## Background
Restaurants are short of waiting staff, and much of a waiter's shift goes on walking between kitchen and tables. We are a small specialist maker that sells to restaurants through dealers. We want an indoor, self-driving delivery robot that carries dishes on three shelves from the kitchen to a table chosen by the staff.

## Goals
- Carry 10 kg on each shelf, 30 kg in all.
- Hold two 220 mm plates side by side on each of the two upper shelves and one on the lowest, with 150 mm clear above them.
- Let guests take dishes from either side, at heights between 400 and 1,050 mm.
- Drive at up to 0.7 m/s and work for 6 hours on a charge.
- Find its way without floor markings, and stop for people, furniture and downward steps.
- Show guests which way it faces.

## Constraints
- Volume: 200 a year.
- Build cost: about €4,000 each, including tooling spread over the first 400.
- Turn round on the spot in a 750 mm aisle.
- Overall height 1,300 mm at most; empty mass 50 kg at most, so that two people can lift it.
- Fully loaded, climb and hold on a 5 degree ramp, and cross a 10 mm door sill.
- From full speed on level wet tile, stop within 0.3 m when the emergency stop is pressed or power fails. The emergency stop follows ISO 13850 and doesn't rely on software.
- A drink spilled on any shelf must not reach the electrics. Shelves come out for washing.
- Dealers' technicians work on site: the battery is changed, and the covers come off, with the robot standing on its wheels.

The designer's answer:

## What a loaded trip demands

Full mass is 45 kg of robot, my estimate, plus 30 kg of dishes: 75 kg. On a 5 degree ramp it pulls downhill with 75 × 9.81 × sin 5° = 64 N. Starting uphill at 0.5 m/s² adds 38 N, and rolling resistance of 2% another 15 N, so the drive needs about 117 N. The other hard cases are a wet-tile stop, a sill under one pair of wheels, and a shove high up.

## Decisions

**1. Turning inside the aisle.** Two driven wheels stand on an axle under the middle of a rounded-square base, 522 mm wide. Its corners sweep a circle of about 565 mm. With the axle 180 mm further back, the front edge alone would sweep 2 × (259 + 180) = 878 mm, too much for the 750 mm aisle.

**2. Open sides for the dishes.** An upright oval ring, open left and right, carries the two upper shelves at both ends. A single rear mast would take 300 N × 0.19 m = 57 N m at its foot, and would leave no place in front for a camera or face. The ring is 360 mm wide, but two plates need 440. Instead of a ring a fifth wider, the upper shelves bow out 64 mm a side, to 488 mm. Their tops lie at 924 and 685 mm, the lowest at 482.

A plate could slide off a bare wet shelf, so strips of acrylic, 6 mm high, are bonded along the open sides. They stop 43 to 50 mm short of each corner: a spill runs off there and doesn't stand over the lowest shelf's screw holes.

**3. Tyres that stay loaded over a sill.** Four wheels fixed to the plate would lift the tyres in a hollow. Sprung drive wheels with a fixed preload would press no harder when the robot is full: at 225 N, wet tile with a grip of 0.3 gives 68 N, barely the 64 N that the ramp takes.

So two aluminium arms and a 6 mm steel beam form one rocker. It pivots 95 mm ahead of the axle, with the drive wheels behind the pivots and the front caster ahead. The body rests on the pivots and the rear caster, and the tyres take a share of every load: an estimated 225 N empty and 308 N full. A sill of height h under the tyres turns the rocker by about h/162 + 0.41h/301 rad against the body; its 5 degrees of upward swing are used up at about 11.5 mm.

Two springs on the arms' tails add 2 × 34 N × 0.145 m = 10 N m to press the tyres down. Rubber buffers end the swing. The beam carries an estimated 232 N in its middle: 232 × 312 / 4 = 18 N m on a 72 × 6 section gives 42 MPa.

**4. Two casters, not four.** They stand on the centre line, 184 mm before and behind the axle. Corner casters would resist a diagonal push better, but the wells that they swivel in, 60 mm in radius, would take the place of the arms' front ends. The narrower, diamond-shaped footprint makes the robot easier to tip; that stays open, with its remedy below.

**5. Drive and brakes in the hubs.** 117 N on tyres of 82.5 mm radius is 4.8 N m a wheel. Each bought hub motor gives 5 N m rated and 13 peak, with no reducer. At 154 N a wheel and 43 mm from the arm, the flatted axle sees about 21 MPa.

Holding on the ramp takes 64 × 0.0825 / 2 = 2.6 N m a wheel. Spring-applied brakes of 4.5 N m fall on whenever supply is lost. Wet tile limits the stop: 0.3 × 308 = 92 N, or 1.23 m/s², which gives 0.20 m from 0.7 m/s.

**6. A load path that spares the covers.** The two upper shelves rest on bent aluminium rails. These are screwed to four steel tubes of 25 × 15 × 1.5, which stand in a steel saddle. The lowest shelf stands on four legs in the same saddle. Posts carry the saddle on a 5 mm deck, and further posts carry the deck on the 4 mm steel base plate. The covers can therefore be plastic of about 3 mm.

**7. Spills run outward.** Sealant closes the ring's inner lining at its lower seam. A pedestal makes a raised edge round its one opening, and the lowest shelf shuts the pedestal on foam tape. Below, the deck is a roof over the base's electrics, with one sealed grommet for nine leads. The seams at the sides of the cone and the slit lie above the wheel guards, which catch what seeps through.

**8. Seeing the room.** A lidar looks through a 10 mm slit above the skirt; four posts and the deck's nine leads cross its plane, all behind it. A depth camera at 811 mm tilts 15 degrees down, and its lowest ray (15 + 29 = 44 degrees) meets the floor 0.84 m ahead. Four ultrasonic sensors look along the path. Eight cliff sensors look down; the front pair leads the caster's wheel by 69 mm once that wheel trails. On the level that suffices at 0.3 m/s (37 mm of braking), not at 0.7, so the robot keeps to 0.3 backward, on a ramp, near steps on its map and wherever the camera hasn't seen the floor. Down a wet 5 degree ramp, 0.3 m/s still takes 0.3² / (2 × (92 − 64) / 75) = 0.12 m: the limit there must be lowered. LED eyes mark the front.

**9. Covers priced for 200 a year.** Injection moulds for two shells 760 mm tall, at an assumed €80,000 each, would add €400 a robot over 400 robots. The large covers are thermoformed ABS. Only the small wheel covers are injection moulded.

**10. Power and wiring.** 25.9 V × 20 Ah = 518 Wh, against 70 W × 6 h = 420 Wh. The stop button has two contacts: one opens the driver's enable input, the other the motor relay's coil. Motor cables hang in a loop beside the arms and enter the hollow axles. Four leads end in sockets at the waist, so each shell unplugs.

## Making

- **Thermoformed and routed ABS:** shells, lining, rims, pedestal, cone, collar, skirt, band, face. Walls lean so that they leave the mould.
- **Laser-cut, and bent where needed:** base plate, deck, saddle, rails, tray, hood, brackets. Bends have an inside radius of one sheet thickness.
- **Milled aluminium:** arms, clevises, axle clamps; bores and threads are reached from outside.
- **Turned:** posts, pins, spring rods, caps, charging contacts.
- **Bent tube, welded:** uprights with their cross bars.
- **Routed or laser-cut acrylic:** shelves and their edges, windows, face mask.
- **Routed or sawn ABS:** slit trims, bezel, lugs, blocks, pillars.
- **Printed:** sensor grilles in resin, camera holder in PA12.
- **Coiled wire and cut rubber tube:** springs and buffers.
- **Injection moulded ABS:** wheel rings and discs, with 0.7 degree draft on rims, ribs and pegs.
- **Bought:** hub motors, casters, battery, driver, computer, sensors, touchscreen, switches, fasteners.

## Assembly and service

1. Fit the rear caster's bridge, wheel guards and spring rods to the base plate.
2. Build each arm with its clevis and pin on the bench, bolt it down and clamp in the motor. Add the beam with the front caster, then the springs.
3. Add sensors, driver, computer, and the tray with boards and battery hood.
4. Build the deck with both halves of the cone and the sockets, and screw it onto the base posts.
5. Build the ring frame with its lining, set it on the waist and bond in the pedestal.
6. Slide on the shells, then the shelves.
7. Fit the front skirt, the battery and the rear skirt.

Four screws free each shelf, and eight each shell once the shelves are out. The battery slides out backward after four skirt screws and two retainer screws. Four more screws, reached from outside, free the front skirt after the rear one.

With skirts and shells off, two screws under the deck free each half of the cone, with its half of the collar and the slit. A hex key reaches them: at least 207 − 100 = 107 mm is free below. Once its leads are unplugged in the base and freed from the deck's split grommet, the half slides out level.

## Check against the brief

- **Payload 3 × 10 kg:** to be tested at full load.
- **Plates and clearance:** met; 474 mm between the raised edges of the upper shelves, 262 mm along the lowest, at least 180 mm above each shelf where the plates stand, so 150 mm remain over plates up to 30 mm high.
- **Shelf heights and access from both sides:** met; 482 to 924 mm, within 400 to 1,050.
- **Speed:** 0.7 m/s is 81 rpm; to be tested.
- **6 hours:** met by a new pack if the mean draw is 70 W; to be tested. At 80% of its capacity it holds 414 Wh, under the 420, so the age at which it is changed has to be worked out.
- **Turning in 750 mm:** met, about 565 mm.
- **Height:** met, 1,169 mm against 1,300.
- **Mass:** 45 kg estimated; to be weighed.
- **Ramp:** torque suffices. Holding needs a grip of 64 / 308 = 0.21 and steady climbing 0.26, but a start at 0.5 m/s² needs 0.38, more than the 0.3 of wet tile. On any ramp the controller therefore starts at 0.1 m/s², which needs (64 + 15 + 7.5) / 308 = 0.28, and the motors keep the rest in reserve. On an estimated tyre load that is too close to 0.3 to count as shown: the load has to be measured on the ramp, and stiffer springs must raise it if it falls short.
- **Sill:** about 11.5 mm by the rocker's swing, but missed from a standstill. To mount a square 10 mm edge, the 64 mm front caster needs 232 × √(32² − 22²) / 22 = 245 N, a grip of 0.8. Larger casters are needed, or a run-up whose speed has to be worked out and tested.
- **Stop within 0.3 m:** 0.20 m worked out, before any delay in the brakes; to be tested.
- **ISO 13850, spills, finding its way, obstacles and steps:** to be tested. The stop's contacts act without software, but its red button stands on white; the standard's yellow background isn't in the model yet. At full speed, steps depend on the camera, so the robot also keeps to 0.3 m/s near steps on its map.
- **Facing direction:** met, by the eyes.
- **Shelves out for washing:** met; four screws free each.
- **Service standing:** met for the battery and the covers. Both skirts are screwed on from outside, since screws underneath, 25 mm above the floor, would be out of reach. In one piece, the cone, the collar bonded into it, and the lidar slit's window and trims would come off only after the whole ring. Each is therefore a front and a rear half, at the price of seams at the sides. The collar's top edge reaches 3 mm into the shells' opening; with the shells off, it passes 16.8 − 3 − 3 = 10.8 mm below the ring's lining.
- **Cost:** not costed; parts, labour and tooling over 400 robots have to be summed against €4,000. Thermoformed covers, flat-sheet parts and bought drives serve it.

**Weak spots.** With an estimated 100 N on the rear caster, a forward push of 100 × 301 / 978 = 31 N at screen height lifts it when the robot is empty. A diagonal push of an estimated 50 N tips the robot over. Skids under the base plate's rim must catch it in both cases; their gap over the sill, and any ballast within the 50 kg, have to be worked out. A lightly loaded robot nods in an emergency stop; how far must be worked out with the skids' gap. A plate on a wet shelf may still slide as far as the raised edge. This is to be tested with wet plates in turns and in an emergency stop; dishes must be lifted over it. The band is rigid: a knock is sensed only after contact. It needs a soft, contact-sensing edge that trips the stop; this widens the turning circle, which has 750 − 565 = 185 mm to spare. From full speed the stop takes 0.20 m, more than the edge can yield, so the force on a leg must be measured. The edge's section, its place past the band's screws and its leads into the stop's circuit have to be worked out.

**Open points.** The model that follows doesn't have these changes yet:

- Release waits for the skids and the soft band, which protect people, and for the stop's yellow background, the sill's remedy and the lower speed limit down a ramp.

design.py (build123d, millimetres) builds the pieces and their assembly, and ends with product, the parts list, where each made piece names the folder of its shop programs. Its other words: bodies: what moves as one, the first standing still; joins: how the copies of a body hold; joints: a tree, each at 0 in the pose drawn; holds_by: the pair that keeps a setting, or hand, or load; stops: copies that meet at the end of a range; rolls: how it runs on the floor; springs: their two ends; cables: drawn only; order: each copy with the way it comes from, and how far; show: about six seconds of the product at work; along: threaded on before the wire is fixed; carries: the load of its use; yearly: how many are made in a year; spec: the ratings, loads, sizes and flows of such a product; drives: what moves each axis; tools: tool points with their payload. Part 1 of 4:

FILE: design.py
"""Restaurant delivery robot: an oval ring with three shelves on a two-wheeled base. The face looks toward -y."""
import math
from functools import cache

from build123d import *


# ---- Skirt, band and wheel trim
BELLY_Z, BELLY_HALF, BELLY_FULL = 40, 261, 2.62  # widest section: height, half width, fullness (2 is an ellipse)
SKIRT_Z0, SKIRT_Z1, SKIRT_TUCK, SKIRT_ROUNDING, SKIRT_WALL = 52, 191, 25, 0.17, 3
BASE_SHORTER = 2  # half length is this much under half width
BAND_Z0, BAND_Z1, BAND_HALF, BAND_DRAFT, BAND_WALL, BAND_EDGE = 25, 59, 255.6, 3, 3, 5
BAND_LIP_HALF = 226
BAND_SCREW_Z, BAND_SCREW_TURNS = 44, (37, 65, 115, 143)  # both halves are screwed on from outside, so that they come off while the robot stands
BAND_BRACKET, BAND_BRACKET_T, BAND_BRACKET_SCREWS, BAND_BRACKET_PLAY = (14, 28, 19), 2, (14, 23), 0.15  # width, foot, height; the foot passes the computer's spacers
STRIP_Z, STRIP_SEEN, STRIP_HALF, STRIP_Z1, STRIP_WALL = 74.5, (390, 25), 206, 94, 2
GRILLE_X, GRILLE, GRILLE_SUNK, GRILLE_PLAY, GRILLE_PITCH, GRILLE_HOLES, GRILLE_HOLE = 159.5, (66, 22), 0.4, 0.4, 3, (21, 6), 2.3
GRILLE_MESH, GRILLE_WALL, GRILLE_DEPTH, GRILLE_FLANGE = 0.8, 1.5, 8, 2.5  # a thin mesh on a collar that shields the sonar's nose
DISH_Z, DISH_R, DISH_DEPTH, DISH_SLOPE, DISH_WALL, DISH_PLAY = 93, 86, 6, 18, 2, 0.5
DISC_Z, DISC_R, DISC_PROUD, MOULD_DRAFT = 86, 62, 3, 0.7
DISH_FLANGE_R, DISH_FLANGE_BACK, DISC_RIB, DISC_PEG = 92, 4.8, (45, 1.2), (30, 2.6)  # rib: radius, thickness; pegs: y, diameter
DISC_ROOT = DISH_WALL / 4  # rounds the roots of rib and pegs; more, or a thicker rib, would let the face sink over them

# ---- Slit, cone and collar; rows are height, half width, half length, fullness
TRIM_T, SLIT_H, WINDOW_R, WINDOW_T = 6, 10, 205, 2
LOWER_TRIM, UPPER_TRIM = (235.5, 233.5, 2.45), (229, 226, 2.41)
TRIM_SPIGOT, TRIM_PLAY = (3.3, 4), 0.5  # backs the skirt's top edge: inset, depth; play over the skirt
DECK_Z = SKIRT_Z1 + 2 * TRIM_T + SLIT_H
CONE = [(205, 231, 228, 2.42), (236, 218, 211.7, 2.32), (267, 205, 195.5, 2.21), (298, 192.3, 180.7, 2.1), (330, 180.9, 169.1, 2.02), (362, 173.4, 163, 2), (394, 170.4, 161.1, 2), (427, 169.2, 160, 2)]
CONE_CREASE = 3  # the row at which its taper ends
CONE_WALL, CONE_ARCH = 2.6, [(0, 380), (60, 382), (120, 395), (146, 408), (161, 417.5), (185, 435)]  # top edge: y, z
COLLAR = [(360, 167.4, 155.3, 2), (384, 168.4, 156.2, 2), (408, 170.8, 157.1, 2), (432, 175.8, 160.8, 2), (456, 183.5, 168.5, 2), (480, 194, 181, 2)]
COLLAR_Z0, COLLAR_WALL, COLLAR_TUCK = 370, 2.4, 3  # its top edge reaches so far up into the shells' opening
CONE_LUG, CONE_LUG_R = (30, 16, 16), 219  # length, width, height; circle of its screws
INLET_TURN, SWITCH_Z, SOCKET_Z, SWITCH_D, SOCKET_D, INLET_PLAY = 168, 330, 292, 22, 16, 0.3  # the brakes' release switch and the charging socket, in the cone's right flank
SWITCH_TURN = 156  # the main switch stands beside them
INLET_SAG, INLET_NUT_SAG, INLET_NUT, INLET_DEPTH = {SWITCH_D: 0.3, SOCKET_D: 0.1}, {SWITCH_D: 0.6, SOCKET_D: 0.3}, 3, 28  # sag: how far the curved wall holds off each flange and nut
ANTENNA, ANTENNA_Z, ANTENNA_TURNS, ANTENNA_SAG = (12, 40, 1), 262, (120, 205), 0.2  # stuck inside the cone

# ---- Ring. Its datum is the liner's inner face; "out" counts outward from there, angles count up from the flank
RING_Z, RING_HALF, SHELL_WALL = 781, 180, 3
OVAL = [(1480, 6), (400, 20), (150, 75), (260, 90)]  # radius, and the angle at which each arc ends
CROWN = [(0, 36), (60, 35.3), (100, 32.6), (130, 28.5), (155, 23), (170, 17.6), (180, 12), (190, 4.4), (204, -9)]  # x, out
NECK, NECK_PLAY = [171.5, 170.6, 168.4, 166.6, 166.4, 169.8, 174.4], 1  # the collar's outline: its radius every 15 degrees from the flank; and the shells' play round it
LINER_HOLE = (124, 92)
LINER_HALF, LINER_WALL, M3_SINK, M4_SINK = 176.4, 3, 6.8, 9
RIM_X0, RIM_X1, RIM_OUT, RIM_WALL, RIM_EDGE, RIM_DRAFT = 160, 181.9, 9.5, 1.6, 4, 3
RIM_PLAY, RIM_BOND = 1.5, 12  # the play takes up the scatter of forming; adhesive sealant fills it over this width, and holds the rim
BLOCK_X, BLOCK, BLOCK_ANGLES = 150, (14, 16), (-62, 80)  # each shell is screwed on by blocks at these angles and behind the shelves' rails
SHELF_T, SHELF_TOPS, LOW_SHELF_TOP = 12, (924, 685), 482
SHELF_BOW, LOW_SHELF_BOW, LOW_SHELF_HALF = (140, 104, 215), (105, 90, 135), 131  # side edge, an ellipse: centre x, half axes
SHELF_EDGE, SHELF_EDGE_REACH, LOW_SHELF_EDGE_REACH = (1, 6, 6), 150, 100  # raised edge along the open sides: inset, width, height; half lengths
# The upper shelves slide in sideways on rails, and four screws from below keep each there
RAIL_HALF, RAIL_T, RAIL_LEDGE, RAIL_RISE, RAIL_SCREW_DROP = 158, 3, 24, 6, 4.5  # the rails' screws lie so far under a shelf's top, hidden by its end
SHELF_PLAY, SHELF_SCREW, SHELF_HOLE = 6, (120, 12), 5.5  # play to the liner; screws: x, and from the shelf's end; the wide hole lets the acrylic grow
SEAM_BEAD = 0.3  # sealant fills the liner's lower seam
PEDESTAL, PEDESTAL_FLARE, PEDESTAL_WALL, PEDESTAL_EDGE = (116, 98), 26, 2.6, 7  # half axes under the bottom shelf
PEDESTAL_GAP, PEDESTAL_BOND = 2.2, 6  # it is bonded and sealed to the liner, as an upstand round the liner's opening: the bead's height and width
PEDESTAL_HOLE, FOAM_TAPE, FOAM_FITTED = (105, 87), (6, 3), 2  # the bottom shelf shuts its top, on foam tape squeezed by a third
LEG_AT, LEG_D, LEG_THREAD, LOW_SHELF_SINK = (66, 50), 12, 12, (10, 3.2)  # the bottom shelf's legs, inside the pedestal, and its counterbores

# ---- Face, slot, screen and stop button
FACE_Z, POD_Y, POD_WALL, POD_EDGE = 993, -237, 2.6, 4
POD = [(0, 137.5, 83.5), (15, 144, 85.5), (30, 149, 87.2), (45, 152, 88.5), (60, 153.5, 89.5)]  # depth, half width, half height
BEZEL, BEZEL_W, BEZEL_T, GLASS, GLASS_T, MASK_T = (268, 161), 5, 4, (252, 143), 2, 1
EYE, EYE_X, EYE_DOTS, EYE_PLAY = (34, 84), 70, (8, 20), 0.6
FACE_HATCH, PILLAR_X, PILLAR_ANGLES, PILLAR_W, PILLAR_POCKET, POD_SCREW_HOLE = (170, 60), 102, (8.5, 17.5), 10, (0.8, 0.3), 4.6  # pocket: depth, play
SLOT_Z, SLOT, SLOT_FLANGE, SLOT_PROUD = 811, (124, 16), (140, 34, 2.4), 3.6
# The depth camera looks down through the slot: it sees table tops, seats and arms, and the floor from 0.85 m ahead
CAMERA, CAMERA_TILT, CAMERA_BACK, CAMERA_EAR_X, CAMERA_EAR_T, CAMERA_PLUG_X, MIC_PORT = (80, 20, 14), 15, 3, 46, 2, 25, 1.5
HOLDER, HOLDER_PEG, HOLDER_PILOT = (114, 34), (51, 7.8, 1.5), (2.3, 9)  # pegs: x, diameter, length
SCREEN_AT, SCREEN_TILT, SCREEN_GLASS, SCREEN_BODY = (197, 1053), 23, (250, 190, 1.1), (234, 174, 8.9)
BULGE, BULGE_DROP, BULGE_CORNER, BULGE_BLEND, BULGE_EDGE = (264, 226), 11, 14, 10, 7
BULGE_FLARE = [(-2, -2, -1), (10, 8, 4.7), (25, 15.5, 11.7), (50, 21, 23), (95, 25, 44)]  # depth, flare at the sides, flare at the ends
GASKET_T, GASKET_FITTED, SCREEN_CLAMP, SCREEN_SCREW = 2, 1.4, (150, 16, 1.5), (60, 80)
STOP_ANGLE, STOP_HOLE, STOP_D, STOP_TRAVEL = 2.9, 22.3, 28, 4  # 22.3: the hole of IEC 60947-5-1
STOP_RING = (17, 19.5, 1)  # the bright ring under the button's face: from, to, thickness
DOUBLER, DOUBLER_SAG = (70, 2), 0.45  # spreads a blow on the button

# ---- Chassis
PLATE_Z, PLATE_T, PLATE_HALF = 28, 4, 249
PLATE_CORNER, PLATE_EDGE = 2, 0.4  # hands reach the plate round the wheels and casters: its corners are rounded and its cut edges broken
FLOOR = PLATE_Z + PLATE_T
WHEEL_D, WHEEL_W, WHEEL_X, WHEEL_NOTCH = 165, 38, 214, (191, 76)
AXLE_Z, AXLE_D, AXLE_FLATS, CLAMP, CLAMP_SCREW_Y = WHEEL_D / 2, 16, 13, (44, 10), 15
CASTER_Y, CASTER_H, CASTER_D, CASTER_W, CASTER_TRAIL, CASTER_PLATE, CASTER_HOLES = 184, 88, 64, 34, 22, 66, 50
CASTER_WELL, WELL_Y = 60, 182
# Two arms and a beam make one rocker, with the drive wheels behind its pivots and the front caster ahead of them. The body rests on the pivots and
# on the rear caster: all four wheels keep the floor over a kink or a sill, and the tyres take their share of every load
ARM_X, ARM_W, ARM_H, ARM_NOSE, ARM_TAIL = 156, 30, 25, -166, 66
PIVOT_Y, PIVOT_Z, PIVOT_D, BUSH = -95, CASTER_H - ARM_H / 2, 12, (16, 12, 20, 1.5)  # bush: outside, length, flange, its thickness
BEAM_T, BEAM_HEEL, BEAM_SCREW_X, BEAM_SCREW_Y, BEAM_CORNER = 6, -120, 7, (-130, -156), 5
BEAM_FRONT, BEAM_BACK = [(40, -219), (118, -186), (126, ARM_NOSE)], [(128, -130), (112, -147)]  # its edges pass the computer's spacers and the posts
BUMP, DROOP, BUMP_GAP, DROOP_GAP = 5, 4.1, 13.6, 11.1  # the drive wheels' swing up and down in degrees, and the way to each buffer
CLEVIS, CLEVIS_GAP, CLEVIS_FLOOR, CLEVIS_SCREWS = (54, 36, 57), 33.4, 24, (34, 20)
DOWEL, DOWEL_X, DOWEL_SLIP, DOWEL_BORE = (5, 12), 21, 5.02, 10  # two dowels set each wheel's toe
DOWEL_SLOT = 6  # the outer dowel stands in a reamed hole, the inner in a slot of this length that points at it: their distance may scatter, the toe can't
# The pivots stand well forward, against the body's dive when it brakes or faces downhill; the springs on the arms' tails press the tyres down
SPRING_Y, SPRING_D, SPRING_WIRE, SPRING_COILS, SPRING_FREE, SPRING_FITTED = 50, 26, 2, 6, 58, 40
ROD_D, ROD_HOLE, BUFFER_D, CAP = 10, 15, 20, (32, 3, 21, 17)  # cap: flange and spigot
GUARD_X, GUARD_T, GUARD_DEPTH, GUARD_HALF, GUARD_TOP, GUARD_CORNER = 189.5, 1.5, 35, 88, 179, 51
GUARD_FOOT, GUARD_SCREW = (76, 25), (174, 28)
BRIDGE_T, BRIDGE_W, BRIDGE_SPAN, BRIDGE_FOOT, BRIDGE_SCREW = 4, 70, 60, 92, (80, 22)
POST_D, POST_L, POST_THREAD, BASE_POST, WAIST_POST = 20, DECK_Z - FLOOR, 20, (110, 95), (55, 70)
DECK_T, DECK_PLAN, GROMMET_HOLE, GROMMET_AT, GROMMET_RING = 5, (219, 215, 2.38), 50, (-140, -25), 16
DECK_TOP = DECK_Z + DECK_T
WAIST_LEADS = {"stop": (0, 4), "switch": (45, 5), "socket": (90, 5), "antenna 1": (135, 1.4), "antenna 2": (180, 1.4), "screen": (225, 5), "camera": (270, 4), "eyes": (315, 4), "release": (None, 4)}  # turn in the grommet, or in its middle; diameter
PORT_BRACKET, PORT_BRACKET_T, PORT_Z, PORT_FOOT, PORT_SCREW = (32, 70), 2, 394, 26, (48, 22)  # holds the ring's sockets under the saddle's opening
PORTS = {"stop": ((13, 18), (7, 11)), "screen": ((-13, 18), (14.5, 16)), "eyes": ((13, -18), (10, 11)), "camera": ((-13, -18), (14.5, 16))}  # place, size
PORT_FLANGE, PORT_DEPTH, PORT_PLAY, PORT_LATCH = (1.5, 3), 20, 0.2, (4, 0.8, 10, 0.6)  # latch: width, thickness, length, barb
BATTERY_VOLTS, BATTERY, BATTERY_Y, BATTERY_PLUG, SCREEN_PLUG = 25.9, (174, 140, 72), 132, (62, 50), (30, -50)
PAD, PAD_FITTED, PAD_X = (120, 10, 3), 2.2, 50  # foam strips keep the pack from rattling, and let it slide out with 60 N
SPACER, TRAY_T, TRAY_FRONT, TRAY_REAR, TRAY_SCREW = 75, 2, (97, -96), (114, 110), (70, -88)  # half width, and the y at which it begins
HOOD_SCREW_X, HOOD_SCREW_Y, HOOD_END, HOOD_STOP, HOOD_HEEL = 103, (122, 188), 198, (160, 16), 12
TRAY_TAB, RETAINER_H, RETAINER_SCREW = (20, 28), 22, (104, 17)
TRAY_Z = FLOOR + SPACER
TRAY_TOP, RETAINER_Y = TRAY_Z + TRAY_T, BATTERY_Y + BATTERY[1] / 2 + PAD_FITTED
DRIVER, DRIVER_AT, DRIVER_HOLES, DRIVER_PORT_Z = (88, 130, 32), (0, 25), (60, 120), 18
DRIVER_PORTS = {"supply": (1, -44), "left": (14, -1), "right": (-14, -1), "CAN": (-1, -18), "enable": (-1, 10)}  # 1 or -1: on that flank or end
SPEAKER, SPEAKER_AT, SPEAKER_EAR, SPEAKER_SLOT = (28, 70, 12), (-72, 45), 42, (60, 4.5, 8.5)  # it sounds down through slots in the base plate
BOARD_T, TRAY_STANDOFF = 1.6, 10
POWER_BOARD, POWER_BOARD_AT, POWER_HOLES = (110, 130), (40, -11), (100, 120)
CONTROL_BOARD, CONTROL_BOARD_AT, CONTROL_HOLES = (100, 64), (-58, -11), (90, 54)
POWER_PLUGS = {"battery": (14, 55), "motors": (-14, 55), "enable": (-46, 47), "release": (33, -36), "stop": (-46, 30), "dock": (47, 36), "socket": (46, 14), "switch": (30.5, 2), "chassis": (47, -40), "computer": (-22, -56), "control": (20, -58)}
CONTROL_PLUGS = {"power": (-27.7, 25), "driver": (-9.1, 25), "computer": (4.5, 25), "eyes": (21.9, 25), "speaker": (35.5, 25), "front cliffs": (44, -8), "rear cliffs": (44, 7),
                 **{f"sonar {k + 1}": (27 - 18 * k, -25) for k in range(4)}}
COMPUTER, COMPUTER_AT, COMPUTER_HOLES, COMPUTER_SPACER = (180, 100, 46), (0, -172), (200, 70), 80  # the rocker's beam swings under it
COMPUTER_Z = FLOOR + COMPUTER_SPACER
LIDAR_Y, LIDAR_Z, LIDAR_D, LIDAR_H, LIDAR_HOLES = -152, 170, 70, 41, 40
MAST_Y, MAST_W, MAST_T, MAST_FOOT, MAST_SCREW = -113, 70, 3, 30, (20, -92)
SONAR_AT, SONAR_D, SONAR_NOSE, SONAR_BRACKET, SONAR_T, SONAR_SCREW = (140, 217), 18, (16, 13), (36, 28, 57), 2, (10, 18)  # they look straight along the path
# Eight cliff sensors look down through the base plate, ahead of each caster's sweep and of each tyre, forward and backward
CLIFF_AT, CLIFF_D, CLIFF_L, CLIFF_PITCH, CLIFF_NUT, CLIFF_WINDOW = [(212, 118), (70, 231)], 12, 40, 1, (17, 4), 15  # nut: flats, height; window: in the band's floor
CONTACT_AT, CONTACT, CONTACT_EDGE = (62, 122), (26, 6, 26), 2.5  # the dock's two tongues pass beside the rear caster's sweep, 4 under all screw heads
INSULATOR, INSULATOR_BORE, LARGE_WASHER = (30, 2, 9, 1.7), 6.2, (18, 6.4, 1.6)  # the washer reaches well over the plate's hole, so that the flange is only squeezed
CONTACT_NUT, SPRING_WASHER = (10, 5.2), (14, 6.4, 1.5)  # one nut holds the stud; the terminal lies between it and a second, metal to metal
EARTH_AT, LUG_T, LUG_REACH, TIE_Z, MOTOR_CABLE = (104, -24), 0.8, 16, 108, 6

# ---- Ring frame
TUBE, TUBE_WALL, TUBE_R, TUBE_X, TUBE_END = (25, 15), 1.5, 2, 95, 55
TUBE_OUT, TUBE_INNER = LINER_WALL + TUBE[1] / 2, TUBE_X - TUBE[0] / 2
ANGLE, ANGLE_T = 15, 3
SADDLE_Z, SADDLE_T, SADDLE_HALF, SADDLE_BOLT_ANGLE = DECK_TOP + POST_L, 3, 112, -63
TIE_T, TIE_BOLTS = 3, (13, 43)  # along the tube's straight end
SLEEVE, SLEEVE_HOLE, WASHER = (10, 6.4), 10.2, (12, 6.4, 1.6)  # sleeves keep the bolts from crushing the tubes, and bear round the weld nuts' holes
RIVET_NUT, SMALL_WASHER = (6, 4, 10), (9, 4.3, 0.8)
WELD_NUT, WELD_NUT_HOLE = (11, 5, 0.75), 8  # DIN 929: flats, height, pilot

CLEAR = {3: 3.4, 4: 4.5, 5: 5.5, 6: 6.6, 8: 9}
PITCH = {3: 0.5, 4: 0.7, 5: 0.8, 6: 1, 8: 1.25}
SIDES, GLUE_LINE, SEAM = (1, -1), 0.1, 0.3  # seam: how far a cover stops short of the joint's middle; ring, cone, collar, slit, skirt and band are made in halves
FOOT, HEAD = (Align.CENTER, Align.CENTER, Align.MIN), (Align.CENTER, Align.CENTER, Align.MAX)


def sin(degrees):
    return math.sin(math.radians(degrees))


def cos(degrees):
    return math.cos(math.radians(degrees))


def tan(degrees):
    return math.tan(math.radians(degrees))


def corners(x, y):
    return [(x, y), (-x, y), (-x, -y), (x, -y)]


def slab(x=(-600, 600), y=(-600, 600), z=(-600, 1300)):
    return Solid.make_box(x[1] - x[0], y[1] - y[0], z[1] - z[0], Plane((x[0], y[0], z[0])))


# ---- Shapes of the base: rounded squares, lofted

def plan_points(a, b, full, z):
    """Round a rounded square of half width a and half length b: points, and the way out at each."""
    for turn in (90 + 7.5 * k for k in range(48)):
        point = Vector(cos(turn), sin(turn)) * (abs(cos(turn) / a) ** full + abs(sin(turn) / b) ** full) ** (-1 / full)
        yield point + Vector(0, 0, z), Vector(*[math.copysign(abs(v / half) ** (full - 1) / half, v) for v, half in ((point.X, a), (point.Y, b))]).normalized()


def closed_curve(points):
    return Wire([Edge.make_spline(points, periodic=True, parameters=list(range(len(points) + 1)))])


def plan(a, b, full, z=0):
    return closed_curve([point for point, _ in plan_points(a, b, full, z)])


def neighbours(rows):
    return [(rows[max(k - 1, 0)], rows[min(k + 1, len(rows) - 1)]) for k in range(len(rows))]


def insets(rows, wall):
    """By how much a wall narrows the two half sizes of each row, where the surface slopes."""
    return [[wall * math.hypot(1, (q[i] - p[i]) / (q[0] - p[0])) for i in (1, 2)] for p, q in neighbours(rows)]


def sections_of(rows, wall=0):
    rings = [list(plan_points(a, b, full, z)) for z, a, b, full in rows]
    return [closed_curve([point - out * wall * math.hypot(1, (q - p).dot(out) / (q - p).Z) for (point, out), (p, _), (q, _) in zip(ring, below, above)])
            for ring, (below, above) in zip(rings, neighbours(rings))]


def lofted(rows, wall=0):
    """The solid through rows, or the room that lies a wall inside it."""
    return Solid.make_loft(sections_of(rows, wall))


def skirt_row(z):
    tuck = ((z - BELLY_Z) / (SKIRT_Z1 - BELLY_Z)) ** 2
    half = BELLY_HALF - SKIRT_TUCK * tuck
    return z, half, half - BASE_SHORTER, BELLY_FULL - SKIRT_ROUNDING * tuck


@cache
def skirt_body(wall=0, top=204):
    return lofted([skirt_row(z) for z in range(44, top + 1, 32)], wall)


def skirt_side(y, z):
    _, a, b, full = skirt_row(z)
    return a * (1 - abs(y / b) ** full) ** (1 / full)


@cache
def band_body(wall=0, top=BAND_Z1 + 20):
    halves = [(z, BAND_HALF + (z - BAND_Z0) * tan(BAND_DRAFT)) for z in (BAND_Z0 + wall, (BAND_Z0 + wall + top) / 2, top)]
    tray = lofted([(z, a, a - BASE_SHORTER, BELLY_FULL) for z, a in halves], wall)
    return tray.fillet(BAND_EDGE - wall, tray.faces().sort_by(Axis.Z)[0].edges())


def behind_flank(depth):
    """All that lies behind the skirt's flank round the left wheel, sunk by depth(distance from the dish's centre)."""
    steps = range(-108, 109, 6)
    points = [[Vector(skirt_side(y, DISH_Z + z) - depth(math.hypot(y, z)), y, DISH_Z + z) for y in steps] for z in steps]
    return Solid.extrude(Face.make_surface_from_array_of_points(points, tol=0.03), (-80, 0, 0))


def ramp(r, start, width):
    """Rises smoothly from 0 at radius start to 1 at width further in."""
    return sin(90 * min(max((start - r) / width, 0), 1)) ** 2


@cache
def behind_dish():
    return behind_flank(lambda r: DISH_DEPTH * ramp(r, DISH_R + 2, DISH_SLOPE + 2))


def tapered(radius, z, y=0, way=1):
    """A round core along x with the mould's draft, of this radius at x = 250; way 1 narrows outward."""
    lean = 50 * tan(MOULD_DRAFT) * way
    return Solid.make_cone(radius + lean, radius - lean, 100, Plane((200, y, z), z_dir=(1, 0, 0)))


def about_x(radius, z, y=0, x=(200, 300)):
    return Solid.make_cylinder(radius, x[1] - x[0], Plane((x[0], y, z), z_dir=(1, 0, 0)))


@cache
def cone_body(wall=0):
    """A straight taper, and above the crease a hollow blend up to the collar."""
    sections = sections_of(CONE, wall)
    foot, blend = Solid.make_loft(sections[:CONE_CREASE + 1]), Solid.make_loft(sections[CONE_CREASE:])
    return Solid(Shell([*foot.faces().sort_by(Axis.Z)[:-1], *blend.faces().sort_by(Axis.Z)[1:]])).fix()


def on_flank(body, turn, z):
    """A plane on a lofted body's side, x level and z pointing out."""
    way = Vector(cos(turn), sin(turn))
    point, normal = max(body.find_intersection_points(Axis((0, 0, z), way)), key=lambda hit: hit[0].dot(way))
    return Plane(point, x_dir=Vector(0, 0, 1).cross(normal), z_dir=normal).location


def band_bracket_place(turn):
    """On the base plate, under the spot where a screw meets the band's inside; x points out."""
    wall = Plane(on_flank(band_body(BAND_WALL), turn, BAND_SCREW_Z))
    return Pos(wall.origin.X, wall.origin.Y, FLOOR) * Rot(0, 0, math.degrees(math.atan2(wall.z_dir.Y, wall.z_dir.X)))


BAND_BRACKETS = [Rot(0, 0, end) * band_bracket_place(turn) for end in (180, 0) for turn in BAND_SCREW_TURNS]  # four in front, then four behind
BAND_INSIDE = Pos(0, 0, BAND_SCREW_Z - FLOOR) * Rot(0, 90 + BAND_DRAFT, 0)
BAND_SCREWS = [place * BAND_INSIDE * Pos(0, 0, BAND_WALL) for place in BAND_BRACKETS]
INLETS = [(on_flank(cone_body(), turn, z), d) for turn, z, d in ((SWITCH_TURN, SWITCH_Z, SWITCH_D), (INLET_TURN, SWITCH_Z, SWITCH_D), (INLET_TURN, SOCKET_Z, SOCKET_D))]


# ---- Shapes of the ring: sections swept round an oval of arcs, about the ring's centre

def oval(angle, out=0):
    """y and z of the rear half of the oval, where its normal stands at angle."""
    y, z, start = 0, 0, 0
    for radius, end in OVAL:
        y += radius * (cos(max(start, min(abs(angle), end))) - cos(end))
        z += radius * (sin(max(start, min(abs(angle), end))) - sin(start))
        start = end
    return y + out * cos(angle), math.copysign(z, angle) + out * sin(angle)


def oval_angle(z):
    """The angle at which the liner's face is at height z above the floor."""
    low, high = -90, 90
    for _ in range(40):
        middle = (low + high) / 2
        low, high = (middle, high) if RING_Z + oval(middle)[1] < z else (low, middle)
    return middle


def on_oval(angle, x=0, out=0):
    """A plane on the rear half of the oval, z pointing out."""
    return Plane((x, *oval(angle, out)), x_dir=(1, 0, 0), z_dir=(0, cos(angle), sin(angle)))


def oval_arcs(out=0, last=90):
    """From the top of the rear half down to its bottom."""
    ends = [end for _, end in OVAL if end <= last]
    ends = ends[::-1] + [-end for end in ends]
    return [Edge.make_three_point_arc(*[(0, *oval(t, out)) for t in (a, (a + b) / 2, b)]) for a, b in zip(ends, ends[1:])]


def swept(section):
    """A section drawn in x and out, carried round the rear half of the oval."""
    return Solid.sweep(Plane((0, *oval(90)), x_dir=(1, 0, 0), z_dir=(0, -1, 0)) * section, Wire(oval_arcs()))


@cache
def crown(wall=0):
    """The shell's section from edge to edge, or the curve a wall under it."""
    outer = Edge.make_spline([Vector(-x, out) for x, out in CROWN[:0:-1]] + [Vector(x, out) for x, out in CROWN])
    spots = [k / 28 for k in range(29)]
    return Edge.make_spline([outer @ t + (outer % t).cross(Vector(0, 0, 1)) * wall for t in spots]) if wall else outer


def crown_at(x, wall=0):
    """Out, and the normal in x and out, where the crown crosses x."""
    low, high = 0, 1
    for _ in range(30):
        t = (low + high) / 2
        low, high = (t, high) if (crown(wall) @ t).X < x else (low, t)
    return (crown(wall) @ t).Y, Vector(0, 0, 1).cross(crown(wall) % t)


def on_shell(angle, x, wall=0):
    """A plane on the rear half of the shell, z pointing out."""
    out, normal = crown_at(x, wall)
    return on_oval(angle, x, out).location * Rot(0, math.degrees(math.asin(normal.X)), 0)


@cache
def ring_body(wall=0):
    """The rear half of the ring, filled up to the crown."""
    top, middle = crown(wall), Wire(oval_arcs(-50))
    a, b = top @ 0, top @ 1
    band = swept(Face(Wire([top, *Wire.make_polygon([b, (b.X, -50), (a.X, -50), a], close=False).edges()])))
    core = Face(Wire([*middle.edges(), Edge.make_line(middle @ 1, middle @ 0)]))
    return band.fuse(Solid.extrude(core.moved(Pos(a.X, 0, 0)), (b.X - a.X, 0, 0))).clean()


SCREEN_PLANE = Plane((0, SCREEN_AT[0], SCREEN_AT[1] - RING_Z), x_dir=(-1, 0, 0), z_dir=(0, cos(SCREEN_TILT), sin(SCREEN_TILT)))
FACE_PLANE = Plane((0, POD_Y, FACE_Z - RING_Z), x_dir=(1, 0, 0), z_dir=(0, -1, 0))
HALF_TURN = Rot(0, 0, 180)


@cache
def screen_body(wall=0):
    """The rear half with the screen's frame blended in."""
    sections, face = [], SCREEN_PLANE.offset(-wall)
    for (depth, side, end), inset in zip(BULGE_FLARE, insets(BULGE_FLARE, wall)):
        side, end = side - inset[0], end - inset[1]
        with BuildSketch(SCREEN_PLANE.offset(-depth)) as section:
            with Locations((0, -BULGE_DROP)):
                RectangleRounded(BULGE[0] + 2 * side, BULGE[1] + 2 * end, BULGE_CORNER + (side + end) / 2)
        sections.append(section.sketch.wire())
    with BuildPart() as body:
        add(ring_body(wall))
        extrude(Face.make_rect(BULGE[0] - 10, BULGE[1] * 0.7, face), amount=10, mode=Mode.SUBTRACT)
        add(Solid.make_loft(sections).split(face, Keep.BOTTOM))
        bands, walls = body.faces().filter_by(GeomType.REVOLUTION), body.faces().filter_by(GeomType.BSPLINE)
        fillet([e for e in walls.edges() if e in bands.edges()], BULGE_BLEND + wall)
        fillet(body.faces().filter_by(face).sort_by(SortBy.AREA)[-1].edges(), BULGE_EDGE - wall)
    return body.part


def neck_outline(play=0):
    return closed_curve([Vector(cos(15 * k), sin(15 * k)) * (r + play) for k, r in enumerate((NECK + NECK[-2:0:-1]) * 2)])


def neck_edge():
    """The rear half of the shells' opening, in plan. It narrows all the way from the seam, so that a shell draws off along y."""
    return neck_outline(NECK_PLAY).edge().trim(0, 0.5)


def liner_edge():
    return Edge.make_ellipse(*LINER_HOLE, start_angle=0, end_angle=180)


def neck_hole(edge):
    return Solid.extrude(Face(Wire([edge, Edge.make_line(edge @ 1, edge @ 0)])).moved(Pos(0, 0, -420)), (0, 0, 150))


def pillar_places():
    """Where the pod's pillars stand on the front shell: lower pair, upper pair."""
    return [[HALF_TURN * on_shell(angle, side * PILLAR_X) for side in SIDES] for angle in PILLAR_ANGLES]


def shelf_half(top):
    """Half the length of an upper shelf: it passes between the rims."""
    return round(min(oval(oval_angle(z))[0] for z in (top, top - SHELF_T)) - SHELF_PLAY, 1)


def bar_y(top):
    """The heel of the bar that joins two uprights behind a shelf."""
    return round(max(oval(oval_angle(top - SHELF_T - drop))[0] for drop in (0, ANGLE)) + LINER_WALL + 0.4, 1)


def shelf_holes(top):
    return corners(SHELF_SCREW[0], shelf_half(top) - SHELF_SCREW[1])


RAIL_ANGLES = [oval_angle(top - RAIL_SCREW_DROP) for top in SHELF_TOPS]


def screw_heads(angles, x, out=0):
    """Left and right on the rear half, z pointing into the ring."""
    return [on_oval(angle, side * x, out).location * Rot(180, 0, 0) for angle in angles for side in SIDES]


def tube_end(along, way):
    """y and z on the upright's straight top (way 1) or bottom (-1) end."""
    last = OVAL[-2][1]
    y, z = oval(last, TUBE_OUT)
    return y - along * sin(last), way * (z + along * cos(last))


TIE_HOLES = [tube_end(along, 1) for along in TIE_BOLTS]
SADDLE_HOLES = [tube_end(TIE_BOLTS[1], -1), oval(SADDLE_BOLT_ANGLE, TUBE_OUT)]


def bent(points, thickness):
    """The section of a bent sheet along its middle line; the inside radius is one thickness."""
    with BuildSketch() as section:
        with BuildLine():
            FilletPolyline(*points, radius=1.5 * thickness)
        trace(line_width=thickness)
    return section.sketch


def turned(profile):
    """A profile in radius and z, ready to be revolved."""
    return Face(Wire.make_polygon([(r, 0, z) for r, z in profile]))


# ---- Covers of the base

def ovals(size, *places):
    """Across the front, at the strip's height."""
    with BuildSketch(Plane.XZ) as sketch:
        with Locations(*[(x, STRIP_Z) for x in places]):
            SlotOverall(*size)
    return sketch.sketch


def make_skirt():
    with BuildPart() as skirt:
        add(skirt_body())
        add(skirt_body(SKIRT_WALL), mode=Mode.SUBTRACT)
        add(slab(y=(-300, -SEAM), z=(SKIRT_Z0, SKIRT_Z1 - TRIM_PLAY)), mode=Mode.INTERSECT)
        add(about_x(DISH_R + DISH_PLAY, DISH_Z, x=(-300, 300)), mode=Mode.SUBTRACT)
        extrude(ovals(STRIP_SEEN, 0), amount=300, mode=Mode.SUBTRACT)
    return skirt.part


CLIFFS = [(side * x, end * y) for end in (-1, 1) for side in (-1, 1) for x, y in CLIFF_AT[::-side]]  # in the order of their two chains


def band_opening():
    """What is routed out of the band's floor: the middle, the caster's well, the wheels' way and the cliff sensors' windows."""
    with BuildSketch() as opening:
        add(Face(plan(BAND_LIP_HALF, BAND_LIP_HALF - BASE_SHORTER, BELLY_FULL)))
        with Locations((0, -WELL_Y)):
            Circle(CASTER_WELL)
        for x, y in CLIFFS[:4]:
            SlotCenterPoint((0.9 * x, 0.9 * y), (x, y), CLIFF_WINDOW)
        RectangleRounded(2 * (WHEEL_X + WHEEL_W / 2 + 3), 2 * WHEEL_NOTCH[1], 5)
    return opening.sketch


def make_band():
    with BuildPart() as band:
        add(band_body())
        add(band_body(BAND_WALL), mode=Mode.SUBTRACT)
        add(slab(y=(-300, -SEAM), z=(0, BAND_Z1)), mode=Mode.INTERSECT)
        extrude(band_opening(), amount=BAND_Z0 + 8, dir=(0, 0, 1), mode=Mode.SUBTRACT)
        add(about_x(DISH_R + DISH_PLAY, DISH_Z, x=(-300, 300)), mode=Mode.SUBTRACT)
        with Locations(*BAND_SCREWS[:4]):
            CounterSinkHole(CLEAR[3] / 2, M3_SINK / 2, 2 * BAND_WALL, counter_sink_angle=90)
    return band.part


def make_band_bracket():
    """Its upright leans with the band's draft."""
    (width, foot, height), t = BAND_BRACKET, BAND_BRACKET_T
    upright = [((z + FLOOR - BAND_SCREW_Z) * tan(BAND_DRAFT) - t / 2 - BAND_BRACKET_PLAY, z) for z in (t / 2, height)]
    with BuildPart() as bracket:
        extrude(Plane.XZ * bent([(-foot, t / 2), *upright], t), amount=width / 2, both=True)
        with Locations(BAND_INSIDE):
            Cylinder(1.5, 3 * t, mode=Mode.SUBTRACT)
        with Locations(*[(-x, 0) for x in BAND_BRACKET_SCREWS]):
            Cylinder(CLEAR[4] / 2, 3 * t, mode=Mode.SUBTRACT)
    return bracket.part


def grille_oval(more, *places):
    return ovals([size + more for size in GRILLE], *places)


def make_strip():
    with BuildPart() as strip:
        add(skirt_body(SKIRT_WALL + GLUE_LINE))
        add(skirt_body(SKIRT_WALL + GLUE_LINE + STRIP_WALL), mode=Mode.SUBTRACT)
        add(slab(x=(-STRIP_HALF, STRIP_HALF), y=(-300, 0), z=(BAND_Z1 + 0.3, STRIP_Z1)), mode=Mode.INTERSECT)
        extrude(grille_oval(GRILLE_PLAY, GRILLE_X, -GRILLE_X), amount=300, mode=Mode.SUBTRACT)
    return strip.part


@cache
def make_left_grille():
    """It goes through the strip from behind. The holes run along the sonar's beam, and leave the mesh half open."""
    flange = SKIRT_WALL + STRIP_WALL + 2 * GLUE_LINE
    with BuildSketch(Plane.XZ.offset(190)) as mesh:
        with Locations((GRILLE_X, STRIP_Z)):
            with GridLocations(GRILLE_PITCH, GRILLE_PITCH, *GRILLE_HOLES):
                Circle(GRILLE_HOLE / 2)
    field = grille_oval(-2 * GRILLE_WALL - GRILLE_HOLE, GRILLE_X).face().moved(Pos(0, -190, 0))
    with BuildPart() as grille:
        for more, front, back, mode in ((0, GRILLE_SUNK, GRILLE_DEPTH, Mode.ADD), (2 * GRILLE_FLANGE, flange, GRILLE_DEPTH, Mode.ADD), (-2 * GRILLE_WALL, GRILLE_SUNK + GRILLE_MESH, None, Mode.SUBTRACT)):
            with BuildPart(mode=mode):
                extrude(grille_oval(more, GRILLE_X), amount=300)
                add(skirt_body(front), mode=Mode.INTERSECT)
                if back:
                    add(skirt_body(back), mode=Mode.SUBTRACT)
        extrude([hole for hole in mesh.faces() if field.is_inside(hole.center())], amount=60, mode=Mode.SUBTRACT)
    return grille.part


def make_right_grille():
    with BuildPart() as grille:
        add(mirror(make_left_grille(), Plane.YZ, mode=Mode.PRIVATE))
    return grille.part


@cache
def wheel_ring_sides():
    """The body under the ring's face, the body behind its back, and the pins for the disc's pegs."""
    with BuildPart() as face:
        add(behind_dish())
        add(tapered(DISH_R, DISH_Z), mode=Mode.INTERSECT)
        split(bisect_by=Plane((250, 0, BAND_Z0), z_dir=(-tan(MOULD_DRAFT), 0, 1)))
        with BuildPart():  # a flange behind the skirt
            add(about_x(DISH_FLANGE_R, DISH_Z))
            add(about_x(DISH_R - 2, DISH_Z), mode=Mode.SUBTRACT)
            add(skirt_body(SKIRT_WALL + GLUE_LINE), mode=Mode.INTERSECT)
            split(bisect_by=Plane.XY.offset(BAND_Z1 + 0.5))
    back = behind_flank(lambda r: DISH_FLANGE_BACK + (DISH_DEPTH + DISH_WALL - DISH_FLANGE_BACK) * ramp(r, DISH_R - 3, DISH_SLOPE - 3))
    return face.part, back, [about_x(DISC_PEG[1] / 2 + 0.2, DISC_Z, side * DISC_PEG[0], (230, 262)) for side in SIDES]


def make_wheel_ring():
    face, back, pins = wheel_ring_sides()
    with BuildPart() as ring:
        add(face)
        add([back, *pins], mode=Mode.SUBTRACT)
    return ring.part


@cache
def wheel_disc_sides():
    """The body under the disc's face, the body behind its back, and that body less the round rib and the two pegs."""
    (rib_r, rib), (peg_y, peg) = DISC_RIB, DISC_PEG
    with BuildPart() as face:
        add(behind_flank(lambda r: -DISC_PROUD))
        add(about_x(DISC_R, DISC_Z), mode=Mode.INTERSECT)
        split(bisect_by=Plane.XY.offset(BAND_Z0))
    with BuildPart() as ribs:
        add(tapered(rib_r + rib / 2, DISC_Z, way=-1))
        add([tapered(rib_r - rib / 2, DISC_Z), behind_dish().moved(Pos(GLUE_LINE, 0, 0))], mode=Mode.SUBTRACT)
        for side in SIDES:
            add(tapered(peg / 2, DISC_Z, side * peg_y, way=-1).split(Plane.YZ.offset(round(skirt_side(peg_y, DISC_Z) - DISH_DEPTH - DISH_WALL))))
    back = behind_flank(lambda r: DISH_WALL - DISC_PROUD)
    with BuildPart() as core:
        add(back)
        add(ribs.part, mode=Mode.SUBTRACT)
        flanks, wall = core.faces().filter_by(GeomType.CONE), core.faces().filter_by(GeomType.BSPLINE).sort_by(lambda f: f.bounding_box().max.X)[-2:]
        fillet([e for e in flanks.edges() if e in wall.edges()], DISC_ROOT)
    return face.part, back, core.part


def make_wheel_disc():
    face, _, core = wheel_disc_sides()
    with BuildPart() as disc:
        add(face)
        add(core, mode=Mode.SUBTRACT)
    return disc.part


LUG_TURNS = (45, 135, 225, 315)
LUG_HOLES = [(CONE_LUG_R * cos(t), CONE_LUG_R * sin(t)) for t in LUG_TURNS]


def make_lower_trim():
    (a, b, full), (inset, depth) = LOWER_TRIM, TRIM_SPIGOT
    with BuildPart() as trim:  # the edge is square instead of following the skirt's slope
        extrude(Face(plan(a, b, full)), amount=TRIM_T, dir=(0, 0, 1))
        extrude(Face(plan(a - inset - TRIM_PLAY, b - inset - TRIM_PLAY, full)), amount=depth, dir=(0, 0, -1))
        with BuildSketch():
            Circle(WINDOW_R + 0.1)
            with Locations(*LUG_HOLES):  # a driver's way to the cone's screws
                Circle(5)
        extrude(amount=TRIM_T, both=True, mode=Mode.SUBTRACT)
        add(slab(y=(-300, -SEAM)), mode=Mode.INTERSECT)
    return trim.part


def make_upper_trim():
    with BuildPart() as trim:
        with BuildSketch():
            add(Face(plan(*UPPER_TRIM)))
            Circle(WINDOW_R + 0.1, mode=Mode.SUBTRACT)
        extrude(amount=TRIM_T)
        with Locations(*[Pos(x, y) * Rot(180, 0, 0) for x, y in LUG_HOLES]):
            CounterSinkHole(CLEAR[4] / 2, M4_SINK / 2, counter_sink_angle=90)
        add(slab(y=(-300, -SEAM)), mode=Mode.INTERSECT)
    return trim.part

def make_lidar_window():
    """Half a hoop of black acrylic that lets infrared through."""
    with BuildPart() as window:
        with BuildSketch(Plane.YZ):
            with Locations((WINDOW_R - WINDOW_T, 0)):
                Rectangle(WINDOW_T, 2 * TRIM_T + SLIT_H, align=Align.MIN)
        revolve(axis=Axis.Z)
        add(slab(y=(-300, -SEAM)), mode=Mode.INTERSECT)
    return window.part


def cone_arch():
    """All that lies above the cone's top edge."""
    edge = Edge.make_spline([Vector(-250, -y, z) for y, z in CONE_ARCH[:0:-1]] + [Vector(-250, y, z) for y, z in CONE_ARCH])
    a, b, up = edge @ 0, edge @ 1, Vector(0, 0, 50)
    return Solid.extrude(Face(Wire([edge, *Wire.make_polygon([b, b + up, a + up, a], close=False).edges()])), (500, 0, 0))


@cache
def whole_cone():
    with BuildPart() as cone:
        add(cone_body())
        add(cone_body(CONE_WALL), mode=Mode.SUBTRACT)
        split(bisect_by=Plane.XY.offset(DECK_Z + SEAM))
        add(cone_arch(), mode=Mode.SUBTRACT)
        for place, d in INLETS:
            with Locations(place):
                Cylinder((d + INLET_PLAY) / 2, 12, mode=Mode.SUBTRACT)
    return cone.part


def make_front_cone():
    with BuildPart() as cone:
        add(whole_cone())
        add(slab(y=(-300, -SEAM)), mode=Mode.INTERSECT)
    return cone.part


def make_rear_cone():
    """It has the holes for the switches and the charging socket."""
    with BuildPart() as cone:
        add(whole_cone())
        add(slab(y=(SEAM, 300)), mode=Mode.INTERSECT)
    return cone.part


@cache
def cone_lug_section():
    """Radius from the screw, and height; the bevel lies on the cone's wall."""
    length, width, height = CONE_LUG
    room, reach = cone_body(CONE_WALL), []
    for z in (DECK_TOP, DECK_TOP + height):
        rays = [Axis(Vector(0, side * width / 2, z).rotate(Axis.Z, 45), (1, 1, 0)) for side in SIDES]
        reach.append(min(max(p.dot(ray.direction) for p, _ in room.find_intersection_points(ray)) for ray in rays) - CONE_LUG_R - 0.05)
    return [(round(reach[0] - length, 1), 0), (round(reach[0], 1), 0), (round(reach[1], 1), height), (round(reach[0] - length, 1), height)]


INSERT_L = 6
LUG_INSERT_D, BLOCK_INSERT_HOLE, SHELF_INSERT_HOLE = 5, (4, INSERT_L + 1), (5, INSERT_L + 2)


def make_cone_lug():
    with BuildPart() as lug:
        with BuildSketch(Plane.XZ):
            Polygon(*cone_lug_section(), align=None)
        extrude(amount=CONE_LUG[1] / 2, both=True)
        Cylinder(LUG_INSERT_D / 2, CONE_LUG[2], align=FOOT, mode=Mode.SUBTRACT)
    return lug.part


def make_collar():
    with BuildPart() as collar:  # it seats inside the cone, one wall under flush
        add(lofted(COLLAR))
        add(lofted(COLLAR, COLLAR_WALL), mode=Mode.SUBTRACT)
        split(bisect_by=Plane.XY.offset(COLLAR_Z0))
        for turn in (Rot(), HALF_TURN):
            add(ring_body().moved(Pos(0, 0, RING_Z + COLLAR_TUCK) * turn), mode=Mode.SUBTRACT)
        add(collar.solids().sort_by(Axis.Z)[0], mode=Mode.REPLACE)
        extrude(Face(neck_outline()), amount=RING_Z, dir=(0, 0, 1), mode=Mode.INTERSECT)
        add(slab(y=(-300, -SEAM)), mode=Mode.INTERSECT)
    return collar.part


# ---- Ring

def front_openings():
    with BuildSketch(Plane.XZ) as openings:
        with Locations((0, SLOT_Z - RING_Z)):
            SlotOverall(*SLOT)
        with Locations((0, FACE_Z - RING_Z)):
            SlotOverall(*FACE_HATCH)
    return openings.sketch


def make_front_shell():
    with BuildPart() as shell:
        add(ring_body().moved(HALF_TURN))
        add(ring_body(SHELL_WALL).moved(HALF_TURN), mode=Mode.SUBTRACT)
        add(slab(x=(-RING_HALF, RING_HALF), y=(-300, -SEAM)), mode=Mode.INTERSECT)
        add(neck_hole(neck_edge()).moved(HALF_TURN), mode=Mode.SUBTRACT)
        extrude(front_openings(), amount=300, mode=Mode.SUBTRACT)
        with Locations(*sum(pillar_places(), [])):
            Cylinder(POD_SCREW_HOLE / 2, 12, mode=Mode.SUBTRACT)
    return shell.part


def screen_window():
    """Routed along y; the glass covers its edges."""
    with BuildSketch(Plane.XZ) as window:
        with Locations((0, SCREEN_PLANE.offset(-SHELL_WALL / 2).origin.Z)):
            RectangleRounded(SCREEN_BODY[0] + 1, round((SCREEN_BODY[1] + 1) * cos(SCREEN_TILT) + SHELL_WALL * sin(SCREEN_TILT), 1), 3.2)
    return window.sketch


def make_rear_shell():
    with BuildPart() as shell:
        add(screen_body())
        add(screen_body(SHELL_WALL), mode=Mode.SUBTRACT)
        add(slab(x=(-RING_HALF, RING_HALF), y=(SEAM, 300)), mode=Mode.INTERSECT)
        add(neck_hole(neck_edge()), mode=Mode.SUBTRACT)
        extrude(screen_window(), amount=-300, mode=Mode.SUBTRACT)
        with Locations(on_shell(STOP_ANGLE, 0)):
            Cylinder(STOP_HOLE / 2, 12, mode=Mode.SUBTRACT)
    return shell.part


RAIL_HOLES = ((TUBE_X, 4), (BLOCK_X, 3))  # x and thread: into the uprights, and into the shell's blocks


def make_liner():
    with BuildPart() as liner:
        add(swept(Face.make_rect(2 * LINER_HALF, LINER_WALL).moved(Pos(0, LINER_WALL / 2))))
        add(slab(y=(SEAM, 300)), mode=Mode.INTERSECT)
        add(neck_hole(liner_edge()), mode=Mode.SUBTRACT)
        with Locations(*screw_heads(BLOCK_ANGLES, BLOCK_X)):
            CounterSinkHole(CLEAR[3] / 2, M3_SINK / 2, 6, counter_sink_angle=90)
        for x, d in RAIL_HOLES:
            with Locations(*screw_heads(RAIL_ANGLES, x)):
                Hole(CLEAR[d] / 2, 6)
    return liner.part


def make_seam_bead():
    """In the left half of the liner's lower seam."""
    with BuildPart() as bead:
        with Locations((LINER_HOLE[0], 0, oval(-90)[1])):
            Box(LINER_HALF - LINER_HOLE[0], 2 * SEAM, LINER_WALL - SEAM_BEAD, align=(Align.MIN, Align.CENTER, Align.MAX))
    return bead.part


def rim_section(reach=RIM_OUT, depth=RIM_X0):
    """A flange that laps the shell's edge, and a sleeve that lies inside the liner with a step"""
    heel = (RIM_X1 - RIM_WALL / 2, -RIM_WALL / 2 - RIM_PLAY)
    with BuildSketch() as section:
        with BuildLine():
            FilletPolyline((heel[0], reach), heel, (depth - 1, heel[1] - (heel[0] - depth + 1) * tan(RIM_DRAFT)), radius=RIM_EDGE - RIM_WALL / 2)
        trace(line_width=RIM_WALL)
        split(bisect_by=Plane.YZ.offset(depth))
    return section.face()


def make_rim():
    with BuildPart() as rim:
        add(swept(rim_section()))
        mirror(about=Plane.XZ)
    return rim.part


def make_rim_seal():
    """It fills the play between the rim's sleeve and the liner."""
    seat = [(x, -RIM_PLAY - (RIM_X1 - RIM_WALL / 2 - x) * tan(RIM_DRAFT)) for x in (RIM_X0, RIM_X0 + RIM_BOND)]
    with BuildPart() as seal:
        add(swept(Face(Wire.make_polygon(seat + [(x, 0) for x, _ in seat[::-1]]))))
        mirror(about=Plane.XZ)
    return seal.part


@cache
def block_section():
    """x from the screw, and height over the liner; the bevel lies on the shell's wall."""
    half = BLOCK[0] / 2
    heights = [round(crown_at(BLOCK_X + x, SHELL_WALL)[0] - LINER_WALL - 0.2, 1) for x in (half, 0, -half)]
    return [(-half, 0), (half, 0), *zip((half, 0, -half), heights)]


def make_shell_block():
    with BuildPart() as block:
        with BuildSketch(Plane.XZ):
            Polygon(*block_section(), align=None)
        extrude(amount=BLOCK[1] / 2, both=True)
        add(drilled(*BLOCK_INSERT_HOLE), mode=Mode.SUBTRACT)
    return block.part


def drilled(d, depth):
    """A blind hole up from z = 0, with the drill's point."""
    return Solid.revolve(turned([(0, 0), (d / 2, 0), (d / 2, depth), (0, depth + d / 2 / tan(59))]), 360, Axis.Z)


def bowed(bow, half_length):
    """A shelf's plan: straight ends, and sides that bow out."""
    centre, across, along = bow
    with BuildSketch() as outline:
        with BuildLine():
            sweep_angle = math.degrees(math.asin(half_length / along))
            arcs = [Edge.make_spline([Vector(side * (centre + across * cos(t)), side * along * sin(t)) for t in [sweep_angle * k / 8 for k in range(-8, 9)]]) for side in SIDES]
            add(arcs)
            Line(arcs[0] @ 1, arcs[1] @ 0)
            Line(arcs[1] @ 1, arcs[0] @ 0)
        make_face()
    return outline.sketch


def upper_shelf(top):
    with BuildPart() as shelf:
        extrude(bowed(SHELF_BOW, shelf_half(top)), amount=SHELF_T)
        with Locations(*shelf_holes(top)):
            add(drilled(*SHELF_INSERT_HOLE), mode=Mode.SUBTRACT)
    return shelf.part


def make_top_shelf():
    return upper_shelf(SHELF_TOPS[0])


def make_middle_shelf():
    return upper_shelf(SHELF_TOPS[1])


def side_edge(bow, reach):
    """A strip on a shelf's left side. It stops short of the corners, where a spill runs off."""
    (centre, across, along), (inset, width, height) = bow, SHELF_EDGE
    with BuildPart() as edge:
        extrude(bowed((centre, across - inset, along - inset), reach), amount=height)
        extrude(bowed((centre, across - inset - width, along - inset - width), reach + 1), amount=height, mode=Mode.SUBTRACT)
        add(slab(x=(0, 600)), mode=Mode.INTERSECT)
        fillet(edge.edges().filter_by(Axis.Z), 1.5)
    return edge.part


def make_shelf_edge():
    return side_edge(SHELF_BOW, SHELF_EDGE_REACH)


def make_bottom_shelf_edge():
    return side_edge(LOW_SHELF_BOW, LOW_SHELF_EDGE_REACH)


def shelf_rail(top):
    """About the ring's centre, on the rear half: its leg leans with the liner."""
    angle, ledge = oval_angle(top - RAIL_SCREW_DROP), top - SHELF_T - RAIL_T / 2 - RING_Z
    y, z = oval(angle, -RAIL_T / 2)
    heel = y + (z - ledge) * tan(angle)
    with BuildPart() as rail:
        extrude(Plane.YZ * bent([(heel - RAIL_LEDGE, ledge), (heel, ledge), (y - RAIL_RISE * sin(angle), z + RAIL_RISE * cos(angle))], RAIL_T), amount=RAIL_HALF, both=True)
        for (x, d), sink in zip(RAIL_HOLES, (M4_SINK, M3_SINK)):
            with Locations(*screw_heads([angle], x, -RAIL_T)):
                CounterSinkHole(CLEAR[d] / 2, sink / 2, 2 * RAIL_T, counter_sink_angle=90)
        with Locations(*[(x, y, ledge) for x, y in shelf_holes(top)[:2]]):
            Cylinder(SHELF_HOLE / 2, 2 * RAIL_T, mode=Mode.SUBTRACT)
    return rail.part


def make_top_rail():
    return shelf_rail(SHELF_TOPS[0])


def make_middle_rail():
    return shelf_rail(SHELF_TOPS[1])


LOW_SHELF_HOLES, LOW_SHELF_BEVEL, LOW_SHELF_Z = corners(*LEG_AT), 9.5, LOW_SHELF_TOP - SHELF_T
LEG_L, PEDESTAL_TOP = LOW_SHELF_Z - SADDLE_Z - SADDLE_T, LOW_SHELF_Z - FOAM_FITTED - RING_Z


def make_bottom_shelf():
    with BuildPart() as shelf:
        extrude(bowed(LOW_SHELF_BOW, LOW_SHELF_HALF), amount=SHELF_T)
        for side in SIDES:  # bevels that clear the liner
            with BuildSketch(Plane.YZ):
                with Locations((side * LOW_SHELF_HALF, 0)):
                    RegularPolygon(LOW_SHELF_BEVEL, 4)
            extrude(amount=250, both=True, mode=Mode.SUBTRACT)
        with Locations(*[(x, y, SHELF_T) for x, y in LOW_SHELF_HOLES]):  # sunk screws, so that it lifts out for washing
            CounterBoreHole(SHELF_HOLE / 2, LOW_SHELF_SINK[0] / 2, LOW_SHELF_SINK[1])
    return shelf.part


def make_shelf_leg():
    return tapped_bar(LEG_D, LEG_L, 4, LEG_THREAD)


@cache
def pedestal_body(wall=0, depth=54):
    """About the ring's centre; it widens downward from under the bottom shelf."""
    rows = [(PEDESTAL_TOP - drop, *[half + drop * tan(PEDESTAL_FLARE) for half in PEDESTAL], 2) for drop in (depth, (depth + wall) / 2, wall)]
    cap = lofted(rows, wall)
    return cap.fillet(PEDESTAL_EDGE - wall, cap.faces().sort_by(Axis.Z)[-1].edges())


def ring_room(out, half_width=200):
    """All that lies inside the whole oval, so far out from the liner's face."""
    half = oval_arcs(out)
    return Solid.extrude(Face(Wire(half + [edge.mirror(Plane.XZ) for edge in half])).moved(Pos(-half_width, 0, 0)), (2 * half_width, 0, 0))


def make_pedestal():
    with BuildPart() as pedestal:
        add(pedestal_body())
        add(pedestal_body(PEDESTAL_WALL), mode=Mode.SUBTRACT)
        add(ring_room(-PEDESTAL_GAP), mode=Mode.INTERSECT)
        with BuildSketch(Plane.XY.offset(PEDESTAL_TOP)):
            Ellipse(*PEDESTAL_HOLE)
        extrude(amount=-PEDESTAL_WALL - 1, mode=Mode.SUBTRACT)
    return pedestal.part


def make_pedestal_foam():
    """Stuck round the pedestal's opening, and drawn at its free thickness."""
    width, thickness = FOAM_TAPE
    with BuildPart() as foam:
        with BuildSketch():
            Ellipse(*[half + width for half in PEDESTAL_HOLE])
            Ellipse(*PEDESTAL_HOLE, mode=Mode.SUBTRACT)
        extrude(amount=thickness)
    return foam.part


def make_pedestal_seal():
    """A bead under the pedestal's edge. On both sides it fills the liner's trough up to the rims' sleeves, so that spills run out over them."""
    level = oval(-90)[1] + RIM_PLAY + RIM_WALL + (RIM_X1 - RIM_X0) * tan(RIM_DRAFT)
    with BuildPart() as seal:
        add(pedestal_body() - ring_room(-PEDESTAL_GAP))
        add(slab(x=(-RIM_X0, RIM_X0), y=(-60, 60), z=(level - 10, level)) - (pedestal_body() & ring_room(-PEDESTAL_GAP)))
        add(pedestal_body(PEDESTAL_BOND), mode=Mode.SUBTRACT)
        add(ring_room(0), mode=Mode.INTERSECT)
    return seal.part


# ---- Face, slot and screen fittings

@cache
def pod_body(wall=0):
    """On the face's plane: the front at z = 0, widening toward the ring."""
    sections = []
    for (depth, a, b), (da, db) in zip(POD, insets(POD, wall)):
        with BuildSketch(Plane.XY.offset(-depth)) as section:
            SlotOverall(2 * (a - da), 2 * (b - db))
        sections.append(section.sketch.wire())
    cup = Solid.make_loft(sections)
    if wall:
        cup = (cup - slab(z=(-wall, 10))).solid()
    return cup.fillet(POD_EDGE - wall, cup.faces().sort_by(Axis.Z)[-1].edges())


def eye_windows(play):
    with BuildSketch() as windows:
        with Locations((EYE_X, 0), (-EYE_X, 0)):
            RectangleRounded(EYE[0] + play, EYE[1] + play, 1.6)
    return windows.sketch


def make_face_pod():
    with BuildPart() as pod:
        add(pod_body())
        add(pod_body(POD_WALL), mode=Mode.SUBTRACT)
        add(ring_body().moved(FACE_PLANE.location.inverse() * Pos(0, -0.1, 0) * HALF_TURN), mode=Mode.SUBTRACT)
        extrude(eye_windows(EYE_PLAY), amount=5, both=True, mode=Mode.SUBTRACT)
        extrude(pillar_pockets(), amount=-2 * PILLAR_POCKET[0], mode=Mode.SUBTRACT)
    return pod.part


def make_face_mask():
    """A black sheet behind the window, which frames the eyes"""
    with BuildPart() as mask:
        with BuildSketch():
            SlotOverall(*GLASS)
            add(eye_windows(EYE_PLAY), mode=Mode.SUBTRACT)
        extrude(amount=MASK_T)
    return mask.part


def make_face_window():
    with BuildPart() as window:
        with BuildSketch():
            SlotOverall(*GLASS)
        extrude(amount=GLASS_T)
    return window.part


BEZEL_ROUND = 2
